Subject: Small motor-driven cart on rails, with its track and power feed

Hello,

We equip fabrication shops. Many of our customers carry dies, castings and pallets from a crane bay into the next hall by forklift, and that blocks the gangway. We want to offer them a small powered flat cart on rails, complete with track and power feed. We expect to sell 40 a year.

Loads weigh up to 2,000 kg and measure up to 900 x 2,200 mm. They are spread over the deck with their weight near its middle. We prove each cart standing, with 2,500 kg. The deck must be flat and at most 350 mm above the rails. Speed should be 20 to 30 m/min, with at least 4.5 m between normal stopping points. Please leave 2.5 m or more of spare track behind the run, because lines get longer that way.

The shops use 18 kg/m light rail at 600 mm gauge. The floor is a level C20/25 slab, 150 mm thick, which may be drilled. Cart, track and feed must stay in a lane 1,500 mm wide. Beside it is a 380 V, 50 Hz, 16 A three-phase socket. Halls are dry but dusty, 5 to 40 °C.

The cart works two shifts without a charging break. People step across the track. The operator may stand anywhere along it, and wants a stop on each end of the cart. It must stop by itself at the track's ends, and if power or control fails. A dead cart must be movable by hand. Electricians must reach the controls with a load on the deck. The hoist for installing the cart lifts 1 t.

The works cost should stay under 6,000 euros, track included. The maker is a general steelwork firm with its own cutting, forming, welding, machining and painting, and with foundries, moulders, forges, platers and catalogue dealers nearby.

Regards,
Sales engineering

The designer's answer:

**What the wheels and frame must carry**

I allow 600 kg for the cart, so 2,600 kg rolls. Shared evenly that is 6.4 kN a wheel. A stiff frame on an uneven track can rock onto two diagonal wheels, so I size for 2,600 x 9.81 / 2 = 12.8 kN, and 15.2 kN standing at proof load. Side thrust I take as a fifth of an axle's load, 2.6 kN.

**Getting the deck low**

Wheels of 250 mm with 280 mm flanges reach 265 mm above the rail. Beams laid over them, 160 deep with their bottom flange, would put the deck at 265 + 160 + 6 = 431 mm, well over the limit. So the long beams stand outside the wheels, and the wheels run up between them to 29 mm under the deck. The deck's top is then 300 mm above the rail, or 301 over the raised tears.

The deck is a stock sheet of 6 mm tear plate, 1,000 x 2,500. The cost target decides this: the sheet is used uncut and takes the largest load with room to spare.

Each long beam is two 10 mm webs, 148 deep between the wheels, with a 70 x 12 flange below. If all the proof load stood at mid-span, each beam would take 12.3 kN over the 1,700 wheelbase, or 5.2 kN m. The webs alone (73,000 mm³) then see 71 MPa, against 235 for S235. Five 100 x 50 x 6 channels tie the beams together. One of them carrying the whole proof load, spread along it, would see about 70 MPa.

**Wheelsets that bolt on from below**

Bearings outside the wheels sit directly under the beams. Each through axle is C45, 55 mm at the wheel seats. From bearing middle to rail middle is 81.5 mm, so 12.8 kN gives 1,040 N m. Side thrust at the rail adds up to 2.6 x 125 = 325 N m, which makes 84 MPa at the wheel's shoulder. This reverses with every turn, at a keyed press fit, so a fatigue sum must still show before release whether 55 mm is enough. The bearings are spherical rollers, 45 x 85 x 23, which accept a welded frame's small misalignment. The right one is held and the left one floats.

Wheels are sand-cast 42CrMo4 with hardened treads. At 160 a year a pattern pays, and turning them from solid would start from 39 kg discs. The bearing housings are cast in ductile iron for the same reason. The four bearing seats are milled after welding, in one set-up, and two dowels locate each housing.

**Moving 2,600 kg**

Rolling at 0.8% takes 204 N, and gaining 0.25 m/s² takes 650 N: 107 N m at the axle. A 0.55 kW motor gives 3.75 N m. Through 44.7 to 1 at 93% that makes 156 N m, or 1,250 N at the rail.

A hollow-shaft gearbox on the axle would save a chain, but the pressed-on wheels would trap it. I use a catalogue foot-mounted gearmotor and a 10B-1 roller chain, 19 to 30 teeth. With guard and chain off, four bolts free the gearmotor while the wheelset stays in, and their slots give 17 mm of movement to tension the chain. At 1.5 times rated torque the chain pulls 234 / 0.076 = 3.1 kN, against a breaking load of about 22 kN. The gearbox then gives at most 159 N m of its 200.

**Power without a charging break**

Running half of 16 hours at 0.55 kW takes 4.4 kWh, some 180 Ah at 24 V. That is a costly battery which wears out. Live conductors are wrong where people step across. So the supply comes by cable in a nylon drag chain beside the left rail.

The chain is fixed near the middle of the travel, so 4.4 m of it serves 6.44 m from buffer to buffer. Fixed at one end, it would need over 6.6 m. Beyond its fixed end the upper run glides in a sheet tray. It ends on a bolted arm, with a tapped pad behind the 4 mm skirt. I size that joint for a foot on the arm's tip: 800 N at 151 mm is 121 N m, or 1.3 kN on the upper bolt.

**Stopping, and the ends of the track**

A radio control lets the operator stand anywhere. Two stop buttons and the receiver's stop contacts lie in one two-channel circuit. Opening it, or losing power or signal, closes a spring brake on the motor. A hand lever lifts that brake on a dead cart, and springs back when let go. A lever that locks could be left so by mistake, and a stopped cart would then roll on for about 0.41² / (2 x 0.078) = 1.1 m. With the brake closed, the driven wheels' grip of 1.9 kN slows 2,600 kg at 0.73 m/s², which takes 0.41² / (2 x 0.73) = 0.12 m. A strap that comes with the cart loops round the lever behind its grip, and is taken off before the cart runs again. A helper pulls it from the cart's right side, so no hand is under a moving cart.

Inductive switches over steel flags end normal travel. The ramp needs 0.41² / (2 x 0.25) = 0.34 m, and the buffers are 0.48 m and 0.55 m further on. If a switch fails, the loaded cart brings 219 J, and the motor at peak pull adds 75 J over 40 mm. A pair of buffers takes 350 J in that stroke, at 9 kN each. Gussets behind the end plates lead the push into deck and cross beam.

That push would shift a loose track, so every rail seat has a concrete screw inside its tube, under the rail. The short rail has seven seats: 9 / 7 = 1.3 kN each. Full-width ties hold the gauge and, except at the rail joint, alternate with short stubs, which saves tube.

**Controls that slide out from under the load**

A hatch in the deck would be covered by the load. The controls therefore sit in a drawer at the front, on slides that open 300 mm. The box is 240 deep and starts 26 behind the deck's edge, so its lid comes fully clear. The leads plug into its back, except the earth wire, which has a stud there, and all have service loops. No signal plug fits another's socket. A filtered fan cools the box.

**Making and assembling 40 a year**

Most of the frame is flat laser-cut plate and sawn section, which needs no tooling. Box, guard and brackets are folded sheet. Axles, bearing caps and sprocket hub are turned. Gearmotor, bearings, slides, buffers, drag chain and electrics are bought.

The frame is welded upside down on its deck, then milled and painted. Wheelsets, gearmotor, roller chain and guard go in from below, and the control box from the front. On site the ties are lined up and anchored before the rails cover the anchors. Two bars through lugs under the beams lift the cart on.

**Check against the brief**

- Payload 2,000 kg, proof 2,500 kg: to be tested. The sums above cover beams, cross beams and axles, but not the axles' fatigue, deck sheet, wheels, bearings, rails and ties.
- Load area: met, 1,000 x 2,500 mm.
- Deck height: met, 301 mm. It is drawn flat but for 1 mm tears; what welding does to it must be measured.
- Speed: met, 24.6 m/min.
- Travel: met, 5.4 m between limit switches.
- Spare track: met, 3.2 m behind the rear stops; using it needs a longer drag chain, and the rear stops and limit flag moved.
- Rail and gauge: met, with 3 mm of play at each flange.
- Slab: anchors rest on usual design values; to be tested.
- Lane: met, 1,335 mm from deck edge to supply plug.
- Supply and two shifts: met through the 16 A plug; its lead ends beside the track and must be lengthened to suit the socket.
- Dust and 40 °C: to be tested. I estimate 48 W of heat and a rise of 8 K.
- No exposed live parts, a stop at each end: met.
- People crossing the track: open. A sounder starts one second before the cart does, but nothing senses a person in its way; a risk assessment must settle what guard to add, such as a contact bumper.
- Control from anywhere along the track: to be tested, since it rests on the radio's range.
- Stopping at the ends and on failure: to be tested. The sums give 0.34 m on the ramp and 0.12 m on the closed brake.
- Moving a dead cart by hand: to be tested; a loaded one needs 204 N plus the drag of the gearing, and a helper to hold the brake's strap.
- Access under load: met.
- Hoist limit: 600 kg estimated; to be weighed.
- Cost: not costed. The uncut deck sheet, untooled plate parts, catalogue drive and short drag chain serve it.

Weak spots: the control box passes only 10 mm above the front limit flag, so the track must be kept clear. In an emergency stop the brake can hold 2.9 kN at the rail, but the driven wheels grip about 1.9 kN, so they slide. A worn axle sprocket means pressing off a wheel. There is no second limit switch behind the first, only the buffers. A release strap tied to the frame would hold the brake open, and one left on the lever could do so if a wheel or rail clip caught it. Neither is solved: the strap needs a link that parts under such a pull, and the lever a switch that blocks the drive while it is lifted.

design.py (build123d, millimetres) builds the pieces and their assembly, and ends with product, the parts list, where each made piece names the folder of its shop programs. Its other words: bodies: what moves as one, the first standing still; joins: how the copies of a body hold; joints: a tree, each at 0 in the pose drawn; after: joints that move first; flexible: thin and springy; stops: copies that meet at the end of a range; loops: pins that close a linkage; couples: gears, screws, belts and cables; cables: drawn only; order: each copy with the way it comes from, and how far; show: about six seconds of the product at work; carries: the load of its use; yearly: how many are made in a year; spec: the ratings, loads, sizes and flows of such a product; drives: what moves each axis; tools: tool points with their payload; unit: two parts of one bought reducer or screw. Part 1 of 4:

FILE: design.py
"""Low-deck rail transfer cart, 2 t, with its track and drag chain.

x runs across the track, y along it (the control box end is y = 0), z up from the floor.
"""
import math
from itertools import accumulate

from build123d import *


EDGE_BREAK = 0.25  # on the free cut edges of pieces that are too long to tumble

# ---- Track
GAUGE = 600
RAIL_H, RAIL_FOOT, RAIL_HEAD, RAIL_WEB = 90, 80, 40, 10  # light rail 18 kg/m
RAIL_TOE, FOOT_SLOPE, HEAD_SIDE, HEAD_ROOT = 6, 0.25, 22, 30
RAIL_X = (GAUGE + RAIL_HEAD) / 2
LONG_RAIL, SHORT_RAIL = 7500, 5300  # the track is laid to the buyer's length
JOINT_Y, JOINT_GAP = -920, 2
TIE_L, TIE_W, TIE_H, TIE_WALL, TIE_R = 834, 70, 40, 4, 5
TIE_PITCH, TIE_0 = 740, -415
FRONT_SUPPORTS = [JOINT_Y - (k + 0.5) * TIE_PITCH for k in reversed(range(7))]  # under the short rails
REAR_SUPPORTS = [TIE_0 + k * TIE_PITCH for k in range(10)]
TIE_YS, STUB_YS = (FRONT_SUPPORTS[k::2] + REAR_SUPPORTS[k::2] for k in (0, 1))  # through ties hold the gauge; between them each rail stands on a stub of the same tube
STUB_L = TIE_L - 2 * RAIL_X
TIE_SEATS, STUB_SEATS = (-RAIL_X, RAIL_X), (0,)  # where the rails stand on them
FLOOR_ANCHOR_D, FLOOR_ANCHOR_HEAD = 10.5, (20, 6, 5.5)  # over the thread; head, height, key
FLOOR_HOLE, FLOOR_ACCESS = 12, 25  # at each seat: the 10 mm concrete screw passes the lower wall, its head and driver the upper one, under the rail's foot
RAIL_TOP = TIE_H + RAIL_H
CLIP_W, CLIP_H, CLIP_BACK, CLIP_NOSE, CLIP_LOW, CLIP_RAMP = 50, 25, 29, 32, 20, 14
CLIP_BOLT, CLIP_HEEL = 53, 9  # stud from the rail's middle; heel from the stud. Heel and weld collar both leave the rail's foot room to set the gauge
CLIP_STUD_L, CLIP_COLLAR, CLIP_HOLE = 50, 18, 19  # the stud is welded on the tie, and the hole clears its collar
CLIP_REST, CLIP_RELIEF = 11, 1.5  # hollow round the stud, so that the nose is drawn onto the rail
M4_HOLE, M6_HOLE, M8_HOLE, M12_HOLE, M16_HOLE = 4.5, 6.6, 9, 13, 17  # clearance holes, ISO 273
FISH_L, FISH_IN, FISH_OUT, FISH_Z, FISH_HOLES = 400, 7, 19, 38, (-165, -55, 55, 165)
# The cart runs from the rails' front end back to where the chain's upper run is used up; the rear buffers fence off the track beyond.
TRAVEL = (-5880, 560)  # buffer to buffer; the limit switches trip about 500 before each
BUFFER_D, BUFFER_L, BUFFER_PLATE_T, BUFFER_STUD, BUFFER_Z = 100, 100, 5, 35, 225  # a pair takes 350 J in 40 mm, at 9 kN each
STOP_BASE, STOP_FACE, STOP_HOLES = (80, 200, 15), (100, 150, 12), (50, 110, 170)  # the end stops that carry them
STOP_CHEEK_T, STOP_GAP, STOP_TOE = 8, 44, 20
FLAG_L, FLAG_W, FLAG_TOP, FLAG_X = 2 * TIE_PITCH + TIE_W, 50, 152, 50

# ---- Frame
DECK_W, DECK_L, DECK_T, DECK_TOP, DECK_LIP = 1000, 2500, 6, 430, 6
TEAR_L, TEAR_W, TEAR_H, TEAR_PITCH = 30, 8, 1, 40
UNDER = DECK_TOP - DECK_T
MID_Y, SIDE_X = DECK_L / 2, DECK_W / 2 - DECK_LIP
END_T, END_H, NOTCH_X, NOTCH_R = 6, 254, 402, 55
OPEN_X, OPEN_TOP_X, OPEN_TOP, OPEN_KNEE = 226, 198, 81, 139
INNER_Y = DECK_LIP + END_T
INNER_L = DECK_L - 2 * INNER_Y
SKIRT_T, SKIRT_H = 4, 148
GRILLE_W, GRILLE_H, GRILLE_T, GRILLE_X, GRILLE_Z = 148, 102, 1.5, 318, 333
SLOTS, SLOT_L, SLOT_W, SLOT_PITCH = 8, 136, 4, 11
GRILLE_SCREWS, WINDOW = (134, 92), (138, 82)
WHEELBASE = 1700
AXLE_YS = (MID_Y - WHEELBASE / 2, MID_Y + WHEELBASE / 2)
BEAM_X, BEAM_GAP, WEB_T, WEB_H = 395, 34, 10, 148  # twin-web long beams
WEB_TIP, WEB_STEP, WEB_NOTCH = 36, 110, 260  # the notch lets the face mill cross the bearing seat
FLANGE_W, FLANGE_T, FLANGE_L = 70, 12, 1360
SEAT_L, SEAT_W, SEAT_STOCK, SEAT_T = 230, 64, 20, 19  # skimmed after welding
CROSS_H, CROSS_W, CROSS_T = 100, 50, 6  # channel
CROSS_L = 2 * (BEAM_X - BEAM_GAP / 2 - WEB_T)
CROSS_PITCH, CROSS_0 = 440, 225
CROSS_YS = [*(CROSS_0 + k * CROSS_PITCH for k in range(4)), DECK_L - CROSS_0]
CROSS_Z = UNDER - CROSS_H
GROMMET_HOLE, GROMMET_XS, GROMMET_Z = 25, (0, 100), UNDER - CROSS_H / 2
RIB_T, RIB_H = 6, 70
BRACE_T, BRACE_H, BRACE_REACH = 10, 105, 90  # gussets behind the end plates, where the buffers meet them
LUG_T, LUG_R, LUG_DROP, LUG_HOLE, LUG_SPAN = 15, 35, 40, 42, 600  # two 40 mm lifting bars go through, under both skirts
STATION_SIDE, STATION_BASE, STATION_H, STATION_WALL, STATION_SCREWS = 68, 27, 53, 2.5, (40, 54)  # stop button on the rear plate
CHEEK_H, CHEEK_FEED_Y = 149, 112
FEED_Y, FEED_Z, FEED_HOLE = 330, 359, 20  # where the supply cable enters the skirt
WEB_FEED_Y, WEB_FEED_Z, WEB_FEED_HOLE = 302, 381, 24

# ---- Wheelsets, all
TREAD_D, TREAD_W, FLANGE_D, WHEEL_W, SIDE_PLAY = 250, 60, 280, 80, 3
HUB_D, RIM_D, WHEEL_RECESSES, WHEEL_DRAFT = 100, 200, (18, 36), 3
AXLE_Z = RAIL_TOP + TREAD_D / 2
WHEEL_X = GAUGE / 2 - SIDE_PLAY - (WHEEL_W - TREAD_W)
WHEEL_BORE, WHEEL_FIT = 55, 0.05  # H7/s6
BODY_D, BODY_PLAY, SHOULDER_R = 65, 0.05, 1
SEAL_D, SEAL_OD, SEAL_W, SEAL_PLAY = 55, 72, 8, 0.1
BEARING_D, BEARING_OD, BEARING_W, JOURNAL_FIT = 45, 85, 23, 0.015  # 22209 on k6, in H7; its abutments are 52 at least and 78 at most
BEARING_X, RING_T, NUT_W = 390, 2, 13
AXLE_END, THREAD_PITCH, RELIEF_D, RELIEF_W = 429, 1.5, 42.6, 3
WHEEL_KEY, DRIVE_KEY, OUTPUT_KEY = (16, 10, 63, 6, 4.3), (18, 11, 50, 7, 4.4), (8, 7, 40, 4, 3.3)  # DIN 6885: width, height, length, depth in shaft, in hub
HOUSING_D, HOUSING_W, HOUSING_H, FOOT_L, FOOT_T, FOOT_BOLTS = 124, 54, 70, 210, 22, 170
SPOT_D, SPOT_DEPTH, LIP_D, LIP_T, SHOULDER_D = 34, 2, 58, 4, 78
SEAT_Z = AXLE_Z + HOUSING_H
CAP_T, CAP_DOME_D, CAP_DOME_H, CAP_BORE, CAP_PCD = 8, 86, 18, 74, 107
CAP_X = BEAM_X + HOUSING_W / 2
END_PLAY = 0.2  # so that the cap seats on the housing
CAP_SPIGOT = CAP_X - BEARING_X - BEARING_W - RING_T - END_PLAY
CAP_THREAD, CAP_DRILLED, FOOT_HOLE = 16, 19, 18
DOWEL_D, DOWEL_L, DOWEL_PITCH, DOWEL_DEPTH, DOWEL_DRILLED, DOWEL_SLIP = 10, 24, 80, 14, 17, 10.1  # two dowels square each housing on its seat

# ---- Drive, all
OUTPUT_D, OUTPUT_L, OUTPUT_PLAY, AXIS_H = 25, 50, 0.03, 90  # foot-mounted helical gearbox R37, hung feet up
GEAR_FOOT, GEAR_BOLTS, GEAR_FIRST_BOLT = (160, 145, 18), (130, 110), 25
GEAR_L, GEAR_R, GEAR_W, GEAR_X = 151, 61, 88, -130  # GEAR_X: the output shaft's shoulder
OUTPUT_MODULE, OUTPUT_TEETH, INPUT_MODULE, INPUT_TEETH = 1.25, (13, 62), 0.7, (16, 95)
LAY_Z = OUTPUT_MODULE * sum(OUTPUT_TEETH) / 2
MOTOR_Z = LAY_Z - INPUT_MODULE * sum(INPUT_TEETH) / 2
MOTOR_D, MOTOR_BODY, MOTOR_L, MOTOR_SHAFT = 156, 187, 290, 20  # IEC frame 80
MOTOR_BOX, MOTOR_ENTRY = (98, 124, 94), (100, 20, 165)
RELEASE_AT, RELEASE_L, RELEASE_ANGLE = 25, 150, 10  # the brake's hand lever
MOTOR_BASE, BASE_SLOT, BEARER_W, BEARER_T, BEARER_PITCH = (170, 250, 12), 29, 50, 20, 200  # the base slides in its slots to tension the chain
ROLLER_PITCH, ROLLER_D, ROLLER_PIN, ROLLER_PLATE, ROLLER_LINKS = 15.875, 10.16, 5.08, 14.73, 64  # ISO 606 10B-1
ROLLER_WIDTHS = (9.65, 13.28, 16.6, 19.6)  # rollers, inner links, outer links, pins
SPROCKET_TEETH, TOOTH_W, TOOTH_TIP, SPROCKET_X, SPROCKET_BOSS = (19, 30), 9.1, 3.55, -145, (70, 30)
HUB_SPIGOT, HUB_FLANGE, HUB_BOSS, HUB_PCD, SPIGOT_PLAY = (88, 8), (128, 14), (96, 50), 108, 0.05  # diameter, and reach from the sprocket's face
SET_SCREW_L = 12
CASE_X, CASE_W, CASE_T, CASE_ENDS, CASE_FLOOR, CASE_TOP = -189, 104, 1.5, (-430, 100), -92, 85  # the chain's guard; ends, floor and top from the axle
CASE_EAR, CASE_EAR_END, CASE_SCREW, CASE_SIDE_END, CASE_SLOT = 24, -190, 14, -225, BODY_D + 10

# ---- Control box
BOX_W, BOX_H, BOX_D, BOX_T, BOX_R, BOX_LIP = 400, 143, 240, 1.5, 1.5, 18
BOX_Y, BOX_Z = 146, 162  # middle of its underside
LIP_SLIT = 0.3  # two kerfs, to free the bend of each end's lip
GASKET_T, LID_GAP, SPACER_D = 3, 2, 8  # spacers stop the lid when the foam is squeezed by a third
BOX_FRONT, BOX_BACK = BOX_Y - BOX_D / 2, BOX_Y + BOX_D / 2
BUTTON_X, BUTTON_Z, BUTTON_HOLE = 50, 71, 22.3  # IEC 60947-5-1 panel hole
LID_INSET, LID_PITCH = 10, 120  # the lid's screws are painted with it
SLIDE_L, SLIDE_HS, SLIDE_T, SLIDE_SHEET, SLIDE_BALL = 300, (35, 28, 21), 12.7, 1, 3.2  # the box is a drawer on full-extension slides
CABINET_HOLES, DRAWER_HOLES, SLIDE_Z = (37, 165, 261), (35, 150), 208
SLIDE_FRONT = BOX_Y - sum(DRAWER_HOLES) / 2
RUNNER_T, RUNNER_R, RUNNER_H, RUNNER_FRONT, RUNNER_BACK, RUNNER_EAR = 3, 3, 158, 19, 335, 36
RUNNER_BOLTS, RUNNER_BOLT_Z, RUNNER_VENT = 160, 298, 50
RIB_X = BOX_W / 2 + SLIDE_T + RUNNER_T
CATCH_Y, CATCH_Z, CATCH_PLATE, CATCH_HOLE = 70, 176, (40, 24, 4), 6.4  # an index plunger holds the drawer shut
PLUNGER_D, PLUNGER_THREAD, PLUNGER_PIN, PLUNGER_TRAVEL = 12, 20, 6, 6
FAN_SIDE, FAN_T, FAN_SCREWS, FAN_OPENING, GUARD_T = 60, 25, 50, 57, 5
VENT_Y, VENT_Z = -70, 100  # air goes in at the right end's front and out at the left end's back
LEAD_TRAY_T, LEAD_TRAY_L, LEAD_TRAY_H, LEAD_TRAY_LIP, LEAD_TRAY_Y, LEAD_TRAY_TOP = 2, 215, 72, 14, 470, 296  # keeps the leads off the idle axle
LOOP_R, LOOP_Y, LEAD_BAR, LEAD_BAR_Y = 41, 520, (20, 5), 355  # the leads' service loops, and the bar that they are tied to
PANEL_W, PANEL_D, PANEL_T, PANEL_Y, STANDOFF = 356, 156, 2, 22, 8
PANEL_Z = BOX_Z + STANDOFF + PANEL_T
PANEL_SCREWS = [(x, y) for x in (-165, 88) for y in (-68, 68)]
DIN_L, DIN_X, DIN_H, DIN_SCREWS = 276, -39, 7.5, 250  # IEC 60715 rail 35 x 7.5
DEVICE_L, DEVICE_GAP, TERMINAL_Z = 90, 0.5, 25
DEVICES = {  # width and height, from the left
    "Circuit breaker": (54, 70), "Main contactor": (45, 80), "Power supply": (32, 95), "Stop relay": (23, 100),
    "Radio receiver": (36, 90), "Brake relay": (16, 72), "Brake suppressor": (10, 60), "Terminal strip": (56, 42)}
DEVICE_XS = {name: left + width / 2 for (name, (width, _)), left in zip(DEVICES.items(), accumulate((width + DEVICE_GAP for width, _ in DEVICES.values()), initial=DIN_X - DIN_L / 2))}
TERMINALS = {  # at the front end and at the back end, from the left
    "Circuit breaker": ("2 4 6", "1 3 5"), "Main contactor": ("1 3 5 A2", "2 4 6 A1"), "Power supply": ("L1 L2", "+a +b -a -b"),
    "Stop relay": ("S11 S21 S33 S34 13 23", "14 A1 A2 24 S12 S22"), "Radio receiver": ("13 23 + - FWD REV", "ANT 14 24 HORN"), "Brake relay": ("14 A1 A2", "11"),
    "Brake suppressor": 2 * ("- +",), "Terminal strip": 2 * ("F1 F2 R1 R2 +a +b +c -a -b -c -d",), "Inverter": ("COM FWD REV RA RC B1 B2", "L1 L2 L3 PE U V W E")}
FRONT, BACK = -1, 1
INVERTER, INVERTER_X, INVERTER_SCREWS = (72, 120, 122), 138, 134
RESISTOR, RESISTOR_EARS, RESISTOR_PITCH, RESISTOR_LEADS = (78, 40, 20), (115, 36, 1.5), 100, 26  # the inverter's braking resistor
RESISTOR_X, RESISTOR_Y = -120, -80  # on two standoffs in the box's floor
RESISTOR_SCREWS = [(RESISTOR_X + s * RESISTOR_PITCH / 2, RESISTOR_Y) for s in (-1, 1)]
SOCKET_Z, SOCKET_PITCH = STANDOFF + PANEL_T + DIN_H + TERMINAL_Z, 30  # all leads plug into the box's back
POWER_XS = (DEVICE_XS["Circuit breaker"], INVERTER_X + INVERTER[0] / 4)  # supply, motor
CODINGS = {"Sounder": "L-coded", "Rear limit": "B-coded", "Front limit": "A-coded, 4 poles", "Brake": "T-coded", "Rear stop": "A-coded, 8 poles"}  # no plug fits another's socket
SIGNAL_XS = {name: GROMMET_XS[1] - k * SOCKET_PITCH for k, name in enumerate(CODINGS)}
PLUG_REACH, PLUG_RISE = WEB_FEED_Y - BOX_BACK, 32
AERIAL_X, AERIAL_THREAD = -50, 6.35
SOCKET_CORD, AERIAL_CORD, GROOVE_DEPTH, GROOVE_W = 1.5, 1, 0.78, 1.25  # O-rings; their grooves in cords
EARTH_XS, EARTH_Z, BOND_X, BOND_Y = (-110, 170, -50), 95, -80, 270  # studs for supply, inverter and lid; studs for the frame
EARTH_STUD_L, EARTH_FLANGE, EARTH_FLANGE_T, TAG_T, EARTH_WASHER = 14, 14, 1.5, 1, (6.4, 14, 1.5)  # the flange is wider than the tag
CLINCH = {4: (5.4, 7.9, 2)}  # hole, body, height
STANDOFF_D = 7.1

# ---- Sounder and travel limits
SOUNDER_D, SOUNDER_H, SOUNDER_EARS, SOUNDER_X, SOUNDER_Y = 74, 42, 92, 310, 62
SOUNDER_PLATE_W, SOUNDER_PLATE_T = 108, 6
SWITCH_T, SWITCH_W, SWITCH_DROP, SWITCH_REACH, SWITCH_GAP, SWITCH_BOLTS = 3, 50, 124, 80, 10, 30
SWITCH_FOOT, SWITCH_KNEE, SWITCH_TIP = -22, 42, 106
SWITCH_BEAM = CROSS_YS[2]

# ---- Tow arm and drag chain
ARM_Y, ARM_TOP, ARM_L, ARM_H, ARM_T = 390, 350, 134, 40, 5  # ARM_Y: where the arm lies on the lug
POST_FOOT, POST_TOP, POST_FRONT = 280, 394, 345  # the upright lug, and the front edge of its flange on the skirt
POST_REACH, POST_NECK, POST_CORNER, POST_BOLT = 47, 37, 4, 20  # it steps back above the shelf, to pass the chain
ARM_BOLT_SPOTS = [(POST_FRONT + POST_BOLT, z) for z in (POST_FOOT + POST_BOLT, POST_TOP - POST_BOLT)]
ARM_ROOT = -SIDE_X - ARM_T
SHELF_L, SHELF_W, SHELF_T, SHELF_APRON = 124, 68, 4, 35  # the apron lies ahead of the chain's end, under the lead
SHELF_LIP, SHELF_LIP_W, SHELF_LIP_ANGLE = 20, 32, 25  # the lip at its tip keeps the lead from slipping off
PAD, PAD_T = (40, 110), 10
CHAIN_X, CHAIN_W, CHAIN_H, CHAIN_PITCH, CHAIN_R, LINKS = -584, 104, 38, 40, 75, 110
SAG_R = 2500  # the upper run's radius, with the links on their stops
CHEEK_T, LINK_PLAY, LINK_PIN, BAR_T = 4, 0.3, 10, 3
END_L, END_BOLT, END_BOLTS, END_FLOOR = 55, 35, 26, 5
ANCHOR_TIE, ANCHOR_L, ANCHOR_LEG, ANCHOR_X = FRONT_SUPPORTS[-2], 300, 35, CHAIN_X - 70  # the chain's fixed end, flush with the lower run
ANCHOR_Y = ANCHOR_TIE + TIE_W / 2
TONGUE, TONGUE_SET = (50, 58, 6), 10
TRAY_L, TRAY_W, TRAY_T, TRAY_WALL, TRAY_LEAN, TRAY_TIES = 2140, 124, 3, 75, 20, FRONT_SUPPORTS[-5:-2:2]  # the upper run glides in it beyond the fixed end
RAMP_L, RAMP_W, RAMP_SET, RAMP_ANGLE = 50, 116, 6, 20  # at both ends of the tray
FIXED_PIN = (ANCHOR_Y + ANCHOR_LEG + 1 + END_L, CHAIN_H / 2)
MOVING_PIN = (POST_FRONT + SHELF_APRON + END_L, ARM_TOP + CHAIN_H / 2)
CABLE_X = -28  # the supply cable's lane in the chain

LOW, HIGH = (Align.CENTER, Align.CENTER, Align.MIN), (Align.CENTER, Align.CENTER, Align.MAX)
X, Y, Z = Vector(1, 0, 0), Vector(0, 1, 0), Vector(0, 0, 1)


# ---------------------------------------------------------------- Shared features
def grid(size, centre=(0, 0)):
    """The four corners of a rectangular hole pattern."""
    return [(centre[0] + i * size[0] / 2, centre[1] + j * size[1] / 2) for i in (-1, 1) for j in (-1, 1)]


def at(origin, z_dir=Z, x_dir=None):
    """A place whose z axis points along z_dir."""
    return Plane(origin=origin, z_dir=z_dir, x_dir=x_dir or (Y if abs(Vector(z_dir).X) > 0.5 else X)).location


def corners(sketch, *points):
    """The sketch's vertices at these points."""
    return [v for v in sketch.vertices() if any(math.hypot(v.X - x, v.Y - y) < 0.01 for x, y in points)]


def mirrored(half):
    """An outline from its right half."""
    return [*half, *((-x, y) for x, y in reversed(half))]


def turned(*profile):
    """A body of revolution about z from (radius, z) points."""
    with BuildPart() as body:
        with BuildSketch(Plane.XZ):
            Polygon(*profile, align=None)
        revolve(axis=Axis.Z)
    return body.part


def ring(bore, outside, height):
    with BuildPart() as body:
        Cylinder(outside / 2, height, align=LOW)
        Cylinder(bore / 2, height, align=LOW, mode=Mode.SUBTRACT)
    return body.part


def bent_section(points, thickness, radius):
    """The section of a bent strip, from the corners of its middle line."""
    with BuildSketch() as section:
        with BuildLine():
            FilletPolyline(*points, radius=radius + thickness / 2)
        trace(line_width=thickness)
    return section.sketch


def end_edges(part, axis):
    """The edges of the faces at both ends."""
    groups = part.faces().filter_by(axis).group_by(axis)
    return (groups[0] + groups[-1]).edges()


def cut_edges(part, thickness):
    """The outline of a bent sheet, on both its sides."""
    def across(edge):
        return math.isclose(edge.length, thickness, abs_tol=1e-4)

    return [edge for face in part.faces() if any(map(across, face.edges())) for edge in face.edges() if not across(edge)]


def hanging_edges(plate):
    """Both faces' outlines, but for the top, which is welded under the deck."""
    faces = plate.faces().sort_by(Axis.Z)
    return [edge for face in (faces[0], faces[-1]) for edge in face.outer_wire().edges().sort_by(Axis.Y)[:-1]]


# ---------------------------------------------------------------- Track
def foot_height(x):
    """Top of the rail's foot at x from its middle."""
    return RAIL_TOE + (RAIL_FOOT / 2 - x) * FOOT_SLOPE


def head_height(x):
    """Underside of the rail's head at x from its middle."""
    return RAIL_H - HEAD_ROOT + (HEAD_ROOT - HEAD_SIDE) * (x - RAIL_WEB / 2) / (RAIL_HEAD / 2 - RAIL_WEB / 2)


BUFFER_YS = (DECK_LIP + TRAVEL[0], DECK_L - DECK_LIP + TRAVEL[1])  # where the end plates meet them
STOP_BACK = BUFFER_L + STOP_FACE[2]
STOP_TAPS = [[abs(y - JOINT_Y) + STOP_BACK + hole for hole in STOP_HOLES] for y in BUFFER_YS]


def rail(length, screws):
    foot, web, head = RAIL_FOOT / 2, RAIL_WEB / 2, RAIL_HEAD / 2
    with BuildPart() as part:
        with BuildSketch(Plane.XZ.offset(-JOINT_GAP / 2)) as section:
            Polygon(*mirrored([(foot, 0), (foot, RAIL_TOE), (web, foot_height(web)), (web, head_height(web)), (head, head_height(head)), (head, RAIL_H)]), align=None)
            fillet(corners(section, (head, RAIL_H), (-head, RAIL_H)), 7)
        extrude(amount=-length)
        with Locations(*[at((0, y, FISH_Z), X) for y in FISH_HOLES if y > 0]):
            Cylinder(M16_HOLE / 2 + 1, RAIL_HEAD, mode=Mode.SUBTRACT)
        with Locations(*[(0, y, RAIL_H) for y in screws]):
            Hole(6, 22)  # M12 for the end stop
    return part.part


def make_long_rail():
    return rail(LONG_RAIL, STOP_TAPS[1])


def make_short_rail():
    return rail(SHORT_RAIL, STOP_TAPS[0])


def tie_tube(length, seats):
    with BuildPart() as tube:
        with BuildSketch(Plane.YZ):
            RectangleRounded(TIE_W, TIE_H, TIE_R)
            RectangleRounded(TIE_W - 2 * TIE_WALL, TIE_H - 2 * TIE_WALL, TIE_R - TIE_WALL, mode=Mode.SUBTRACT)
        extrude(amount=length / 2, both=True)
        with Locations(*[(x, 0, TIE_H / 2) for x in seats]):
            CounterBoreHole(FLOOR_HOLE / 2, FLOOR_ACCESS / 2, TIE_H / 2)
    return tube.part


def make_tie():
    with BuildPart() as tie:
        add(tie_tube(TIE_L, TIE_SEATS))
        chamfer(end_edges(tie, Axis.X), EDGE_BREAK)
    return tie.part


def make_stub_tie():
    return tie_tube(STUB_L, STUB_SEATS)


def make_floor_anchor():
    """Concrete screw 10 x 80: it cuts its own thread 76 deep in the slab, and its pan head draws the tube's lower wall down."""
    # The slab and the length that is buried in it aren't drawn, and the six-lobe recess is drawn as a hexagon
    head, height, key = FLOOR_ANCHOR_HEAD
    return screw(FLOOR_ANCHOR_D, TIE_WALL, turned((0, 0), (head / 2, 0), (head / 2, 0.6 * height), (0.35 * head, height), (0, height)), key, height / 2)


def make_rail_clip():
    """The heel stands on the tie; the nose, toward +x, bears on the rail's foot."""
    under = lambda x: (x, foot_height(CLIP_BOLT - x))
    with BuildPart() as clip:
        with BuildSketch(Plane.XZ):
            Polygon((-CLIP_BACK, 0), (-CLIP_REST - 2 * CLIP_RELIEF, 0), (-CLIP_REST, CLIP_RELIEF), (CLIP_HEEL, CLIP_RELIEF), under(CLIP_HEEL), under(CLIP_NOSE),
                    (CLIP_NOSE, CLIP_H), (CLIP_RAMP - CLIP_BACK, CLIP_H), (-CLIP_BACK, CLIP_LOW), align=None)
        extrude(amount=CLIP_W / 2, both=True)
        Hole(CLIP_HOLE / 2)
    return clip.part


def make_clip_stud():
    """ISO 13918 RD, with the collar that the weld leaves."""
    collar = CLIP_COLLAR / 2
    return turned((0, 0), (collar, 0), (collar, 3), (6.6, 5), (6.6, 10), (8, 11), (8, CLIP_STUD_L - 1.2), (6.8, CLIP_STUD_L), (0, CLIP_STUD_L))


def fishplate_section():
    """A wedge that bears under the rail's head and on its foot."""
    return [(x, height(x) - FISH_Z) for x, height in ((FISH_IN, foot_height), (FISH_OUT, foot_height), (FISH_OUT, head_height), (FISH_IN, head_height))]


def make_fishplate():
    with BuildPart() as plate:
        with BuildSketch(Plane.XZ):
            Polygon(*fishplate_section(), align=None)
        extrude(amount=FISH_L / 2, both=True)
        with Locations(*[at((0, y, 0), X) for y in FISH_HOLES]):
            Hole(M16_HOLE / 2)
    return plate.part


def make_end_stop_base():
    with BuildPart() as base:
        Box(*STOP_BASE, align=(Align.CENTER, Align.MIN, Align.MIN))
        with Locations(*[(0, y) for y in STOP_HOLES]):
            Hole(M12_HOLE / 2)
    return base.part


def make_end_stop_face():
    width, height, thickness = STOP_FACE
    with BuildPart() as face:
        with BuildSketch() as outline:
            Rectangle(width, height, align=(Align.CENTER, Align.MIN))
            fillet(outline.vertices().group_by(Axis.Y)[-1], 10)
            with Locations((0, BUFFER_Z - RAIL_TOP)):
                Circle(M16_HOLE / 2, mode=Mode.SUBTRACT)
        extrude(amount=thickness)
    return face.part


def make_end_stop_cheek():
    length, height = STOP_BASE[1], STOP_FACE[1] - STOP_BASE[2]
    with BuildPart() as cheek:
        with BuildSketch():
            Polygon((0, 0), (length, 0), (length, STOP_TOE), (STOP_TOE, height), (0, height), align=None)
        extrude(amount=STOP_CHEEK_T)
    return cheek.part


def make_buffer():
    with BuildPart() as buffer:
        with Locations((0, 0, BUFFER_PLATE_T)):
            Cylinder(BUFFER_D / 2, BUFFER_L - BUFFER_PLATE_T, align=LOW)
        fillet(buffer.edges().group_by(Axis.Z)[-1], 10)
    return buffer.part


def make_buffer_plate():
    with BuildPart() as plate:
        add(screw(16, BUFFER_STUD, None))
        Cylinder(BUFFER_D / 2, BUFFER_PLATE_T, align=LOW)
    return plate.part


FLAG_LINE = [(FLAG_W / 2 - 10, SWITCH_T / 2), (-FLAG_W / 2, SWITCH_T / 2), (-FLAG_W / 2, FLAG_TOP - TIE_H - SWITCH_T / 2), (FLAG_W / 2, FLAG_TOP - TIE_H - SWITCH_T / 2)]


def make_limit_flag():
    with BuildPart() as flag:
        with BuildSketch(Plane.XZ):
            add(bent_section(FLAG_LINE, SWITCH_T, SWITCH_T))
        extrude(amount=FLAG_L / 2, both=True)
        chamfer(cut_edges(flag, SWITCH_T), EDGE_BREAK)
    return flag.part


def angle_bar(leg, length):
    """Along +x; the top leg points to +y, the front leg down."""
    with BuildPart() as bar:
        with BuildSketch(Plane.YZ):
            Polygon((0, 0), (0, -leg), (ARM_T, -leg), (ARM_T, -ARM_T), (leg, -ARM_T), (leg, 0), align=None)
        extrude(amount=length)
    return bar.part


ANCHOR_GLAND = (CHAIN_X + CABLE_X - ANCHOR_X, 0, -CHAIN_H / 2)


def make_chain_anchor():
    with BuildPart() as anchor:
        add(angle_bar(ANCHOR_LEG, ANCHOR_L))
        with Locations(at(ANCHOR_GLAND, Y)):
            Hole(10)  # M20 x 1.5 for the gland
    return anchor.part


TONGUE_TAPS = [(s * END_BOLTS / 2, FIXED_PIN[0] - END_BOLT - ANCHOR_Y - TONGUE_SET) for s in (-1, 1)]


def make_anchor_tongue():
    """Reaches from under the anchor into the chain's fixed end."""
    with BuildPart() as tongue:
        Box(*TONGUE, align=(Align.CENTER, Align.MIN, Align.MIN))
        with Locations(*TONGUE_TAPS):
            Hole(3)  # M6
    return tongue.part


TRAY_X, RAMP_Y = (TRAY_W + TRAY_T) / 2, TRAY_L / 2 + RAMP_SET
TRAY_LINE = mirrored([(TRAY_X + TRAY_WALL * math.sin(math.radians(TRAY_LEAN)), TRAY_WALL * math.cos(math.radians(TRAY_LEAN))), (TRAY_X, 0)])
RAMP_LINE = mirrored([(RAMP_Y + RAMP_L * math.cos(math.radians(RAMP_ANGLE)), -RAMP_L * math.sin(math.radians(RAMP_ANGLE))), (RAMP_Y, 0)])


def make_glide_tray():
    """The leaning walls lead the upper run in as it comes down, and the ramps leave no edge to catch a link."""
    with BuildPart() as tray:
        with BuildSketch(Plane.XZ):
            add(bent_section(TRAY_LINE, TRAY_T, TRAY_T))
        extrude(amount=TRAY_L / 2, both=True)
        with BuildSketch(Plane.YZ):
            add(bent_section(RAMP_LINE, TRAY_T, TRAY_T))
        extrude(amount=RAMP_W / 2, both=True)
        chamfer(cut_edges(tray, TRAY_T), EDGE_BREAK)
    return tray.part


def make_tray_arm():
    return angle_bar(ANCHOR_LEG, ANCHOR_L)


# ---------------------------------------------------------------- Frame
def make_deck():
    """A stock sheet of tear plate; the tears are rolled on at the steel mill."""
    with BuildPart() as plate:
        Box(DECK_W, DECK_L, DECK_T, align=HIGH)
    with BuildPart() as tear:
        with BuildSketch():
            with BuildLine():
                SagittaArc((-TEAR_L / 2, 0), (TEAR_L / 2, 0), TEAR_W / 2)
                SagittaArc((TEAR_L / 2, 0), (-TEAR_L / 2, 0), TEAR_W / 2)
            make_face()
        extrude(amount=TEAR_H)
    across, along = DECK_W // TEAR_PITCH - 1, DECK_L // TEAR_PITCH
    spots = [Location(((i - (across - 1) / 2) * TEAR_PITCH, (j - (along - 1) / 2) * TEAR_PITCH, 0), 45 if (i + j) % 2 else -45) for i in range(across) for j in range(along)]
    root, *flanks = tear.faces().sort_by(Axis.Z)
    *sides, top = plate.faces().sort_by(Axis.Z)
    top = Face(top.outer_wire(), [spot * root.outer_wire() for spot in spots])
    return Solid(Shell([top, *sides, *(spot * flank for spot in spots for flank in flanks)]))


def end_outline():
    with BuildSketch() as outline:
        Polygon(*mirrored([(NOTCH_X, -END_H), (NOTCH_X, -SKIRT_H), (SIDE_X, -SKIRT_H), (SIDE_X, 0)]), align=None)
        fillet(corners(outline, (NOTCH_X, -SKIRT_H), (-NOTCH_X, -SKIRT_H)), NOTCH_R)
    return outline.sketch


GRILLE_HOLES = grid(GRILLE_SCREWS, (GRILLE_X, GRILLE_Z - UNDER))


def make_front_plate():
    with BuildPart() as plate:
        with BuildSketch() as outline:
            add(end_outline())
            Polygon(*mirrored([(OPEN_X, -END_H), (OPEN_X, -OPEN_KNEE), (OPEN_TOP_X, -OPEN_TOP)]), align=None, mode=Mode.SUBTRACT)
            fillet(corners(outline, (OPEN_X, -OPEN_KNEE), (-OPEN_X, -OPEN_KNEE)), 60)
            fillet(corners(outline, (OPEN_TOP_X, -OPEN_TOP), (-OPEN_TOP_X, -OPEN_TOP)), 10)
            with Locations((GRILLE_X, GRILLE_Z - UNDER)):
                RectangleRounded(*WINDOW, 3, mode=Mode.SUBTRACT)
        extrude(amount=END_T)
        chamfer(hanging_edges(plate), EDGE_BREAK)
        with Locations(*GRILLE_HOLES):
            Hole(1.5)  # M3
    return plate.part


STATION_GLAND = (0, GROMMET_Z - UNDER)
STATION_TAPS = grid(STATION_SCREWS, STATION_GLAND)


def make_rear_plate():
    """The front plate's outline, tapped for the second stop button."""
    with BuildPart() as plate:
        extrude(end_outline(), amount=END_T)
        chamfer(hanging_edges(plate), EDGE_BREAK)
        with Locations(STATION_GLAND):
            Hole(10)  # M20 x 1.5
        with Locations(*STATION_TAPS):
            Hole(2)  # M4
    return plate.part


def make_right_skirt():
    with BuildPart() as skirt:
        with BuildSketch():
            Rectangle(INNER_L, SKIRT_H, align=(Align.CENTER, Align.MAX))
        extrude(amount=SKIRT_T)
        chamfer(skirt.edges().filter_by(Axis.X).group_by(Axis.Y)[0], EDGE_BREAK)
    return skirt.part


def make_left_skirt():
    with BuildPart() as skirt:
        add(make_right_skirt())
        with Locations(*[(y - MID_Y, z - UNDER) for y, z in ARM_BOLT_SPOTS]):
            Hole(5)
        with Locations((FEED_Y - MID_Y, FEED_Z - UNDER)):
            Hole(FEED_HOLE / 2)
    return skirt.part


def make_beam_web():
    """Deep between the wheels, notched for the bearing seats, tapered to the ends."""
    end, notch, seat = INNER_L / 2, SEAT_Z + SEAT_T - UNDER, WEB_NOTCH / 2
    inner, outer = WHEELBASE / 2 - seat, WHEELBASE / 2 + seat
    half = [(inner - (WEB_H - WEB_STEP), -WEB_H), (inner, -WEB_STEP), (inner, notch), (outer, notch), (outer, -WEB_STEP), (end - 170, -WEB_STEP), (end - 60, -WEB_TIP), (end, -WEB_TIP), (end, 0)]
    with BuildPart() as web:
        with BuildSketch():
            Polygon(*mirrored(half), align=None)
            for side in (-1, 1):
                with Locations((side * (MID_Y - WEB_FEED_Y), WEB_FEED_Z - UNDER)):
                    Circle(WEB_FEED_HOLE / 2, mode=Mode.SUBTRACT)
        extrude(amount=WEB_T)
    return web.part


def make_beam_flange():
    with BuildPart() as flange:
        Box(FLANGE_W, FLANGE_L, FLANGE_T)
    return flange.part


def make_bearing_seat():
    with BuildPart() as seat:
        Box(SEAT_L, SEAT_W, SEAT_T, align=LOW)
        with GridLocations(FOOT_BOLTS, 0, 2, 1):
            Hole(8)  # M16
        with GridLocations(DOWEL_PITCH, 0, 2, 1):
            Hole(DOWEL_SLIP / 2)
    return seat.part


CROSS_TAPS = [side * FLAG_X + way * SWITCH_BOLTS / 2 for side in (-1, 1) for way in (-1, 1)]


def make_cross_beam():
    with BuildPart() as beam:
        with BuildSketch(Plane.YZ):
            Rectangle(CROSS_W, CROSS_H, align=(Align.MIN, Align.CENTER))
            with Locations((CROSS_T, 0)):
                Rectangle(CROSS_W, CROSS_H - 2 * CROSS_T, align=(Align.MIN, Align.CENTER), mode=Mode.SUBTRACT)
        extrude(amount=CROSS_L / 2, both=True)
        with Locations(*[at((x, 0, 0), Y) for x in GROMMET_XS]):
            Hole(GROMMET_HOLE / 2)
    return beam.part


def make_switch_beam():
    """The cross beam that carries the two limit switches."""
    with BuildPart() as beam:
        add(make_cross_beam())
        with Locations(*[(x, CROSS_W / 2, 0) for x in CROSS_TAPS]):
            Cylinder(3, CROSS_H, align=HIGH, mode=Mode.SUBTRACT)  # M6
    return beam.part


def rib(span):
    """From inside one channel to the back of the next."""
    with BuildPart() as part:
        with BuildSketch():
            Polygon((CROSS_T, -RIB_H), (span, -RIB_H), (span, 0), (CROSS_W + 1, 0), (CROSS_W + 1, -CROSS_T - 1), (CROSS_T, -CROSS_T - 1), align=None)
        extrude(amount=RIB_T)
    return part.part


def make_deck_rib():
    with BuildPart() as part:
        add(rib(CROSS_PITCH))
        with Locations((WEB_FEED_Y - CROSS_0 + CROSS_W / 2, WEB_FEED_Z - UNDER)):
            Hole(GROMMET_HOLE / 2)  # the supply cable passes the first one
    return part.part


def make_drive_bay_rib():
    return rib(CROSS_YS[4] - CROSS_YS[3])


def make_outrigger():
    reach = SIDE_X - SKIRT_T - BEAM_X - BEAM_GAP / 2 - WEB_T
    with BuildPart() as plate:
        with BuildSketch():
            Polygon((0, 0), (0, -WEB_STEP + 6), (reach, -SKIRT_H + 10), (reach, 0), align=None)
        extrude(amount=RIB_T)
    return plate.part


CHEEK_HOLES = [(BOX_Y + s * RUNNER_BOLTS / 2, RUNNER_BOLT_Z - UNDER) for s in (-1, 1)]


def make_box_cheek():
    """A deck rib that also carries a runner of the control box."""
    beam, nose = CROSS_0 - CROSS_W / 2, INNER_Y + 30
    with BuildPart() as cheek:
        with BuildSketch():
            Polygon((INNER_Y, 0), (INNER_Y, -RIB_H), (nose, -CROSS_H), (nose, -CHEEK_H), (beam + CROSS_W, -CHEEK_H), (beam + CROSS_W, -CROSS_H), (beam, -CROSS_H), (beam, 0), align=None)
            with Locations((CHEEK_FEED_Y, GROMMET_Z - UNDER)):
                Circle(GROMMET_HOLE / 2, mode=Mode.SUBTRACT)  # the sounder's lead passes the right one
        extrude(amount=RIB_T)
        with Locations(*CHEEK_HOLES):
            Hole(3)  # M6
    return cheek.part


def make_buffer_gusset():
    """Leads a buffer's push from the end plate, under the sounder, into cross beam and deck."""
    beam, foot = CROSS_0 - CROSS_W / 2, 5 - END_H
    with BuildPart() as gusset:
        with BuildSketch() as outline:
            Polygon((INNER_Y, foot), (BRACE_REACH, foot), (beam + CROSS_W, -CROSS_H - 25), (beam + CROSS_W, -CROSS_H), (beam, -CROSS_H), (beam, 0), (BRACE_REACH, 0),
                    (BRACE_REACH, foot + BRACE_H), (INNER_Y, foot + BRACE_H), align=None)
            fillet(corners(outline, (BRACE_REACH, foot + BRACE_H)), 20)
        extrude(amount=BRACE_T)
    return gusset.part


def make_lifting_lug():
    with BuildPart() as lug:
        with BuildSketch():
            Rectangle(2 * LUG_R, LUG_DROP, align=(Align.CENTER, Align.MIN))
            Circle(LUG_R)
            Circle(LUG_HOLE / 2, mode=Mode.SUBTRACT)
        extrude(amount=LUG_T)
    return lug.part


FEET_X = GEAR_FIRST_BOLT + GEAR_BOLTS[0] / 2  # middle of the gearbox's feet, from its shoulder
BEARER_TAPS, CASE_TAP = [(GEAR_X + FEET_X + s * GEAR_BOLTS[0] / 2, 0) for s in (-1, 1)], (CASE_X - CASE_SCREW, 0)


def make_motor_bearer():
    with BuildPart() as bearer:
        Box(2 * RIB_X, BEARER_W, BEARER_T, align=LOW)
        with Locations(*BEARER_TAPS):
            Hole(6)  # M12
        with Locations(CASE_TAP):
            Hole(3)  # M6
    return bearer.part


LEAD_TRAY_LINE = mirrored([(RIB_X - LEAD_TRAY_T / 2, LEAD_TRAY_H), (RIB_X - LEAD_TRAY_T / 2, 0)])
LEAD_LIP_Y, LEAD_LIP_L = -LEAD_TRAY_L / 2 - LEAD_TRAY_LIP, 2 * (RIB_X - LEAD_TRAY_LIP)


def make_lead_tray():
    """Hangs between the first two ribs; the leads slide over its bent front edge."""
    with BuildPart() as tray:
        with BuildSketch(Plane.XZ):
            add(bent_section(LEAD_TRAY_LINE, LEAD_TRAY_T, LEAD_TRAY_T))
        extrude(amount=LEAD_TRAY_L / 2, both=True)
        with BuildSketch(Plane.YZ):
            add(bent_section([(0, 0), (LEAD_LIP_Y, 0), (LEAD_LIP_Y, -LEAD_TRAY_LIP)], LEAD_TRAY_T, LEAD_TRAY_T))
        extrude(amount=LEAD_LIP_L / 2, both=True)
    return tray.part


def make_lead_bar():
    with BuildPart() as bar:
        Box(2 * RIB_X, *LEAD_BAR)
    return bar.part


SOUNDER_HOLES = [(s * SOUNDER_EARS / 2, 0) for s in (-1, 1)]


def make_sounder_plate():
    half = SOUNDER_PLATE_W / 2
    with BuildPart() as plate:
        with BuildSketch():
            Polygon(*mirrored([(half - 10, -20), (half, -10), (half, UNDER - GRILLE_Z)]), align=None)
            Circle(8, mode=Mode.SUBTRACT)  # for the lead
        extrude(amount=SOUNDER_PLATE_T)
        with Locations(*SOUNDER_HOLES):
            Hole(2)  # M4
    return plate.part


def make_grille():
    with BuildPart() as grille:
        with BuildSketch():
            RectangleRounded(GRILLE_W, GRILLE_H, 2)
            with GridLocations(0, SLOT_PITCH, 1, SLOTS):
                SlotOverall(SLOT_L, SLOT_W, mode=Mode.SUBTRACT)
            with GridLocations(*GRILLE_SCREWS, 2, 2):
                Circle(1.7, mode=Mode.SUBTRACT)
        extrude(amount=GRILLE_T)
    return grille.part


# ---------------------------------------------------------------- Tow arm
PAD_AT = (POST_FRONT + POST_BOLT, (POST_FOOT + POST_TOP) / 2)
PAD_TAPS = [(0, z - PAD_AT[1]) for _, z in ARM_BOLT_SPOTS]


def make_arm_pad():
    """Welded behind the skirt to take the arm's bolts."""
    with BuildPart() as pad:
        Box(*PAD, PAD_T, align=LOW)
        with Locations(*PAD_TAPS):
            Hole(4)  # M8
    return pad.part


# The lug's origin is the foot of its heel: x runs back along the skirt, y up, z into the cart.
POST_HEEL, POST_H, POST_STEP = ARM_Y + ARM_T, POST_TOP - POST_FOOT, ARM_TOP - SHELF_T - POST_FOOT
POST_FLANGE = POST_HEEL - POST_FRONT
POST_LINE = [(-POST_FLANGE, -ARM_T / 2), (-ARM_T / 2, -ARM_T / 2), (-ARM_T / 2, -POST_REACH)]
POST_HOLES = [(y - POST_HEEL, z - POST_FOOT) for y, z in ARM_BOLT_SPOTS]


def make_arm_lug():
    """An upright angle: one leg is bolted to the skirt, the other stands out beside the chain's end and carries arm and shelf."""
    with BuildPart() as lug:
        with BuildSketch(Plane.XZ):
            add(bent_section(POST_LINE, ARM_T, ARM_T))
        extrude(amount=-POST_H)
        with Locations((0, POST_STEP, -POST_NECK)):
            Box(ARM_T, POST_H, POST_REACH, align=(Align.MAX, Align.MIN, Align.MAX), mode=Mode.SUBTRACT)
        fillet(lug.edges().filter_by(Axis.Z).group_by(Axis.X)[0], POST_CORNER)
        with Locations(*POST_HOLES):
            Hole(M8_HOLE / 2)
    return lug.part


def make_tow_arm():
    with BuildPart() as arm:
        Box(ARM_L, ARM_T, ARM_H, align=Align.MAX)
    return arm.part


# The shelf's origin is the front corner of its underside, at the lug's flange; it reaches out along -x.
SHELF_SCREWS = [(CHAIN_X - ARM_ROOT + s * END_BOLTS / 2, SHELF_APRON + END_L - END_BOLT) for s in (-1, 1)]
SHELF_KNEE = -SHELF_L - SHELF_T
SHELF_LINE = [(-SHELF_L, SHELF_T / 2), (SHELF_KNEE, SHELF_T / 2),
              (SHELF_KNEE - SHELF_LIP * math.cos(math.radians(SHELF_LIP_ANGLE)), SHELF_T / 2 + SHELF_LIP * math.sin(math.radians(SHELF_LIP_ANGLE)))]


def shelf_outline():
    """Notched round the lug, and clear of its bend."""
    lug, neck = ARM_Y - POST_FRONT, ARM_T - POST_NECK
    with BuildSketch() as outline:
        Polygon((0, 0), (0, lug), (neck, lug), (neck, SHELF_W), (-SHELF_L, SHELF_W), (-SHELF_L, 0), align=None)
        chamfer(corners(outline, (0, lug)), ARM_T)
        fillet(corners(outline, (-SHELF_L, SHELF_W)), POST_CORNER)
    return outline.sketch


def make_arm_shelf():
    with BuildPart() as shelf:
        extrude(shelf_outline(), amount=SHELF_T)
        with BuildSketch(Plane.XZ):
            add(bent_section(SHELF_LINE, SHELF_T, SHELF_T))
        extrude(amount=-SHELF_LIP_W)
        with Locations(*SHELF_SCREWS):
            Hole(M6_HOLE / 2)
    return shelf.part

# ---------------------------------------------------------------- Wheelsets
FLANGE_T0 = WHEEL_W - TREAD_W  # the flange's thickness at the tread
FLANGE_LEAN, ROOT_R, EDGE, BORE_EDGE = 3, 4, 2, 1.5


def wheel_recesses():
    """The cast hollows on both sides of the web, in (radius, z)."""
    hub, rim = HUB_D / 2, RIM_D / 2
    with BuildSketch() as recesses:
        for face, way, depth in zip((0, WHEEL_W), (1, -1), WHEEL_RECESSES):
            floor, out = face + way * depth, face - way * depth
            Polygon((hub - WHEEL_DRAFT, out), (rim + WHEEL_DRAFT, out), (rim - WHEEL_DRAFT, floor), (hub + WHEEL_DRAFT, floor), align=None)
            fillet(corners(recesses, (rim - WHEEL_DRAFT, floor), (hub + WHEEL_DRAFT, floor)), 8)
    return recesses.sketch


def make_wheel():
    bore, tread, flange = WHEEL_BORE / 2, TREAD_D / 2, FLANGE_D / 2
    with BuildPart() as wheel:
        with BuildSketch(Plane.XZ) as section:
            Polygon((bore, 0), (flange, 0), (flange, FLANGE_T0 - FLANGE_LEAN), (tread, FLANGE_T0), (tread, WHEEL_W), (bore, WHEEL_W), align=None)
            fillet(corners(section, (tread, FLANGE_T0), (flange, FLANGE_T0 - FLANGE_LEAN)), ROOT_R)
            chamfer(corners(section, (flange, 0), (tread, WHEEL_W)), EDGE)
            chamfer(corners(section, (bore, 0), (bore, WHEEL_W)), BORE_EDGE)
            add(wheel_recesses(), mode=Mode.SUBTRACT)
        revolve(axis=Axis.Z)
        Box(bore + WHEEL_KEY[4], WHEEL_KEY[0], WHEEL_W, align=(Align.MIN, Align.CENTER, Align.MIN), mode=Mode.SUBTRACT)
    return wheel.part


SEAT_END, THREAD_START = WHEEL_X + WHEEL_W + 2, BEARING_X + BEARING_W + 1
BODY_R, WHEEL_SEAT_R, SEAL_R, JOURNAL_R = (BODY_D - BODY_PLAY) / 2, (WHEEL_BORE + WHEEL_FIT) / 2, (SEAL_D - SEAL_PLAY) / 2, (BEARING_D + JOURNAL_FIT) / 2
AXLE_ROOTS = [(JOURNAL_R, BEARING_X), (WHEEL_SEAT_R, WHEEL_X)]  # the shoulders' rounded corners


def axle_profile():
    """One half in (radius, z), from the end inward: thread, relief, journal, seal land, wheel seat, body."""
    thread, relief = BEARING_D / 2, RELIEF_D / 2
    return [(thread - 1.5, AXLE_END), (thread, AXLE_END - 1.5), (thread, THREAD_START), (relief, THREAD_START), (relief, THREAD_START - RELIEF_W), (JOURNAL_R, THREAD_START - RELIEF_W),
            (JOURNAL_R, BEARING_X), (SEAL_R - 0.6, BEARING_X), (SEAL_R, BEARING_X - 2), (SEAL_R, SEAT_END + 1), (WHEEL_SEAT_R, SEAT_END),
            (WHEEL_SEAT_R, WHEEL_X), (BODY_R - 0.5, WHEEL_X), (BODY_R, WHEEL_X - 0.5)]


WHEEL_KEYWAYS = [(s * (WHEEL_X + WHEEL_W / 2), WHEEL_BORE, WHEEL_KEY) for s in (-1, 1)]
HUB_X = SPROCKET_X + TOOTH_W / 2
DRIVE_KEY_X = HUB_X + (HUB_BOSS[1] - HUB_SPIGOT[1]) / 2
DRIVE_KEYWAYS = [*WHEEL_KEYWAYS, (DRIVE_KEY_X, BODY_D, DRIVE_KEY)]


def keyway(z, diameter, key):
    """The room for a parallel key on the +x side of a shaft."""
    width, height, length, depth, _ = key
    with BuildPart() as slot:
        with BuildSketch(Plane(origin=(diameter / 2 - depth, 0, z), x_dir=Z, z_dir=X)):
            SlotOverall(length, width)
        extrude(amount=height)
    return slot.part


def axle(keyways):
    half = axle_profile()
    with BuildPart() as part:
        with BuildSketch(Plane.XZ) as section:
            Polygon((0, AXLE_END), *half, *((r, -z) for r, z in reversed(half)), (0, -AXLE_END), align=None)
            fillet(corners(section, *((r, side * z) for r, z in AXLE_ROOTS for side in (-1, 1))), SHOULDER_R)
        revolve(axis=Axis.Z)
        add([keyway(*slot) for slot in keyways], mode=Mode.SUBTRACT)
    return part.part


def make_idle_axle():
    return axle(WHEEL_KEYWAYS)


def make_driven_axle():
    return axle(DRIVE_KEYWAYS)


def housing_outline(stock=0):
    """The boss round the axle, and the foot above it at +y, with any machining stock on the foot."""
    neck = HOUSING_H - FOOT_T
    with BuildSketch() as outline:
        Circle(HOUSING_D / 2)
        Rectangle(HOUSING_D, HOUSING_H, align=(Align.CENTER, Align.MIN))
        with Locations((0, neck)):
            Rectangle(FOOT_L, FOOT_T + stock, align=(Align.CENTER, Align.MIN))
        fillet(corners(outline, (HOUSING_D / 2, neck), (-HOUSING_D / 2, neck), (FOOT_L / 2, neck), (-FOOT_L / 2, neck)), 5)
    return outline.sketch


# diameter and floor of each bore, from the outer face inward
HOUSING_BORES = [(BEARING_OD, BEARING_X - RING_T - BEAM_X), (SHOULDER_D, LIP_T + SEAL_W + 1 - HOUSING_W / 2), (SEAL_OD, LIP_T - HOUSING_W / 2), (LIP_D, -HOUSING_W / 2)]


def make_bearing_housing():
    with BuildPart() as housing:
        extrude(housing_outline(), amount=HOUSING_W / 2, both=True)
        for diameter, floor in HOUSING_BORES:
            with Locations((0, 0, floor)):
                Cylinder(diameter / 2, HOUSING_W, align=LOW, mode=Mode.SUBTRACT)
        for diameter in (BEARING_OD, SEAL_OD):
            chamfer(housing.edges().filter_by(GeomType.CIRCLE).filter_by(lambda edge: abs(edge.radius - diameter / 2) < 0.01).sort_by(Axis.Z)[-1], 1)  # lead-in
        with Locations((0, 0, HOUSING_W / 2)), PolarLocations(CAP_PCD / 2, 4, 45):
            Hole(4, CAP_THREAD)  # M8
            Hole(3.4, CAP_DRILLED)
        with Locations(*[at((s * FOOT_BOLTS / 2, HOUSING_H - FOOT_T, 0), -Y) for s in (-1, 1)]):
            CounterBoreHole(FOOT_HOLE / 2, SPOT_D / 2, SPOT_DEPTH)
        with Locations(*[at((s * DOWEL_PITCH / 2, HOUSING_H, 0), Y) for s in (-1, 1)]):
            Hole(DOWEL_D / 2, DOWEL_DEPTH + 1)  # reamed
            Hole(DOWEL_D / 2 - 0.1, DOWEL_DRILLED)
    return housing.part


CAP_SPIGOT_R = BEARING_OD / 2 - 0.05


def make_bearing_cap():
    bore, dome, rim, floor = CAP_BORE / 2, CAP_DOME_D / 2, HOUSING_D / 2, CAP_DOME_H - CAP_T
    with BuildPart() as cap:
        with BuildSketch(Plane.XZ) as section:
            Polygon((0, floor), (bore, floor), (bore, -CAP_SPIGOT), (CAP_SPIGOT_R, -CAP_SPIGOT), (CAP_SPIGOT_R, 0), (rim, 0), (rim, CAP_T), (dome, CAP_T), (dome, CAP_DOME_H), (0, CAP_DOME_H), align=None)
            chamfer(corners(section, (CAP_SPIGOT_R, -CAP_SPIGOT), (rim, CAP_T)), 1)
            chamfer(corners(section, (dome, CAP_DOME_H)), 3)
        revolve(axis=Axis.Z)
        with PolarLocations(CAP_PCD / 2, 4, 45):
            Hole(M8_HOLE / 2)
        Hole(4)  # M8 x 1 for the grease nipple
    return cap.part


def roller_rows():
    """Two rows of barrel rollers between the rings."""
    with BuildPart() as rollers:
        with Locations((0, 0, BEARING_W / 4 + 0.5), (0, 0, 3 * BEARING_W / 4 - 0.5)), PolarLocations(32, 16):
            Cylinder(5, 8)
    return rollers.part


def make_bearing_inner_ring():
    with BuildPart() as inner:
        add(ring(BEARING_D, 55, BEARING_W))
        chamfer(inner.edges().filter_by(GeomType.CIRCLE).group_by(SortBy.RADIUS)[0], 1.1)
        add(roller_rows())
    return inner.part


def make_bearing_outer_ring():
    outside = BEARING_OD / 2
    return turned((outside - 1, 0), (outside, 1), (outside, BEARING_W - 1), (outside - 1, BEARING_W), (36, BEARING_W), (37.05, BEARING_W - 1.5), (37.05, 1.5), (36, 0))


def make_locating_ring():
    return ring(SHOULDER_D, BEARING_OD - 0.1, RING_T)


def make_shaft_seal():
    """The lip faces the wheel, at z = 0: it shuts dirt out, and lifts to let spent grease go."""
    # The lip is drawn as it sits on the axle, without the garter spring that presses it
    r, outside = SEAL_D / 2, SEAL_OD / 2
    return turned((outside - 0.5, 0), (outside, 0.8), (outside, SEAL_W), (r + 1.6, SEAL_W), (r + 1.6, 5.8), (r, 2.2), (r + 1.8, 0.6), (r + 2.8, 0.6), (r + 2.4, 5.8), (outside - 2, 5.8), (outside - 2, 0))


def make_lock_nut():
    with BuildPart() as nut:
        add(turned((BEARING_D / 2, 0), (27.5, 0), (32.5, 2.5), (32.5, NUT_W - 4), (28.5, NUT_W), (BEARING_D / 2, NUT_W)))
        with PolarLocations(32.5, 4):
            Box(5, 6, 2 * NUT_W, mode=Mode.SUBTRACT)
    return nut.part


def parallel_key(width, height, length, *_):
    with BuildPart() as key:
        with BuildSketch():
            SlotOverall(length, width)
        extrude(amount=height)
        chamfer(key.faces().filter_by(Axis.Z).edges(), 0.5)
    return key.part


def make_wheel_key():
    return parallel_key(*WHEEL_KEY)


def make_drive_key():
    return parallel_key(*DRIVE_KEY)


def make_grease_nipple():
    with BuildPart() as nipple:
        add(turned((1.25, -5.5), (4, -5.5), (4, 0), (3, 0), (3, 3), (2.45, 4.4), (2.45, 5.8), (3.25, 6.8), (3.25, 7.9), (1.6, 10.5), (0, 10.5), (0, 3), (1.25, 3)))
        add(hexagon(9, 3))
    return nipple.part


def make_housing_dowel():
    with BuildPart() as dowel:
        Cylinder(DOWEL_D / 2, DOWEL_L, align=LOW)
        chamfer(dowel.edges().filter_by(GeomType.CIRCLE), 1)
    return dowel.part


# ---------------------------------------------------------------- Chain drive
SPROCKET_RS = [ROLLER_PITCH / 2 / math.sin(math.pi / teeth) for teeth in SPROCKET_TEETH]


def roller_chain_layout():
    """The sprockets' distance and the chain's pins, with the axle at the origin and the gearbox toward -x."""
    (small, large), half, lean = SPROCKET_RS, ROLLER_LINKS // 2, 0
    for _ in range(6):
        wraps = [teeth * (90 + way * lean) / 360 for teeth, way in zip(SPROCKET_TEETH, (-1, 1))]  # pitches in half of each wrap
        run = (half - sum(wraps)) * ROLLER_PITCH
        lean = math.degrees(math.atan2(large - small, run))
    distance = math.hypot(run, large - small)
    upper = [Vector(large, 0).rotate(Axis.Z, 360 * k / SPROCKET_TEETH[1]) if k < wraps[1]
             else Vector(large, (k - wraps[1]) * ROLLER_PITCH).rotate(Axis.Z, 90 + lean) if k < half - wraps[0]
             else Vector(-small, 0).rotate(Axis.Z, 360 * (k - half) / SPROCKET_TEETH[0]) - X * distance for k in range(half + 1)]
    return distance, [*upper, *(Vector(pin.X, -pin.Y) for pin in upper[-2:0:-1])]


SPROCKET_DISTANCE, ROLLER_PINS = roller_chain_layout()


def make_roller_chain():
    # The links are drawn as one body
    links = [Location((a + b) / 2, math.degrees(math.atan2(b.Y - a.Y, b.X - a.X))) for a, b in zip(ROLLER_PINS, ROLLER_PINS[1:] + ROLLER_PINS[:1])]
    with BuildPart() as chain:
        for k, (inside, outside) in enumerate(zip(ROLLER_WIDTHS, ROLLER_WIDTHS[1:3])):
            with BuildSketch(Plane.XY.offset(inside / 2), Plane.XY.offset(-outside / 2)):
                with Locations(*links[k::2]):
                    SlotOverall(ROLLER_PITCH + ROLLER_PLATE - k, ROLLER_PLATE - k)
            extrude(amount=(outside - inside) / 2)
        with Locations(*ROLLER_PINS):
            Cylinder(ROLLER_D / 2, ROLLER_WIDTHS[0])
            Cylinder(ROLLER_PIN / 2, ROLLER_WIDTHS[3])
    return chain.part
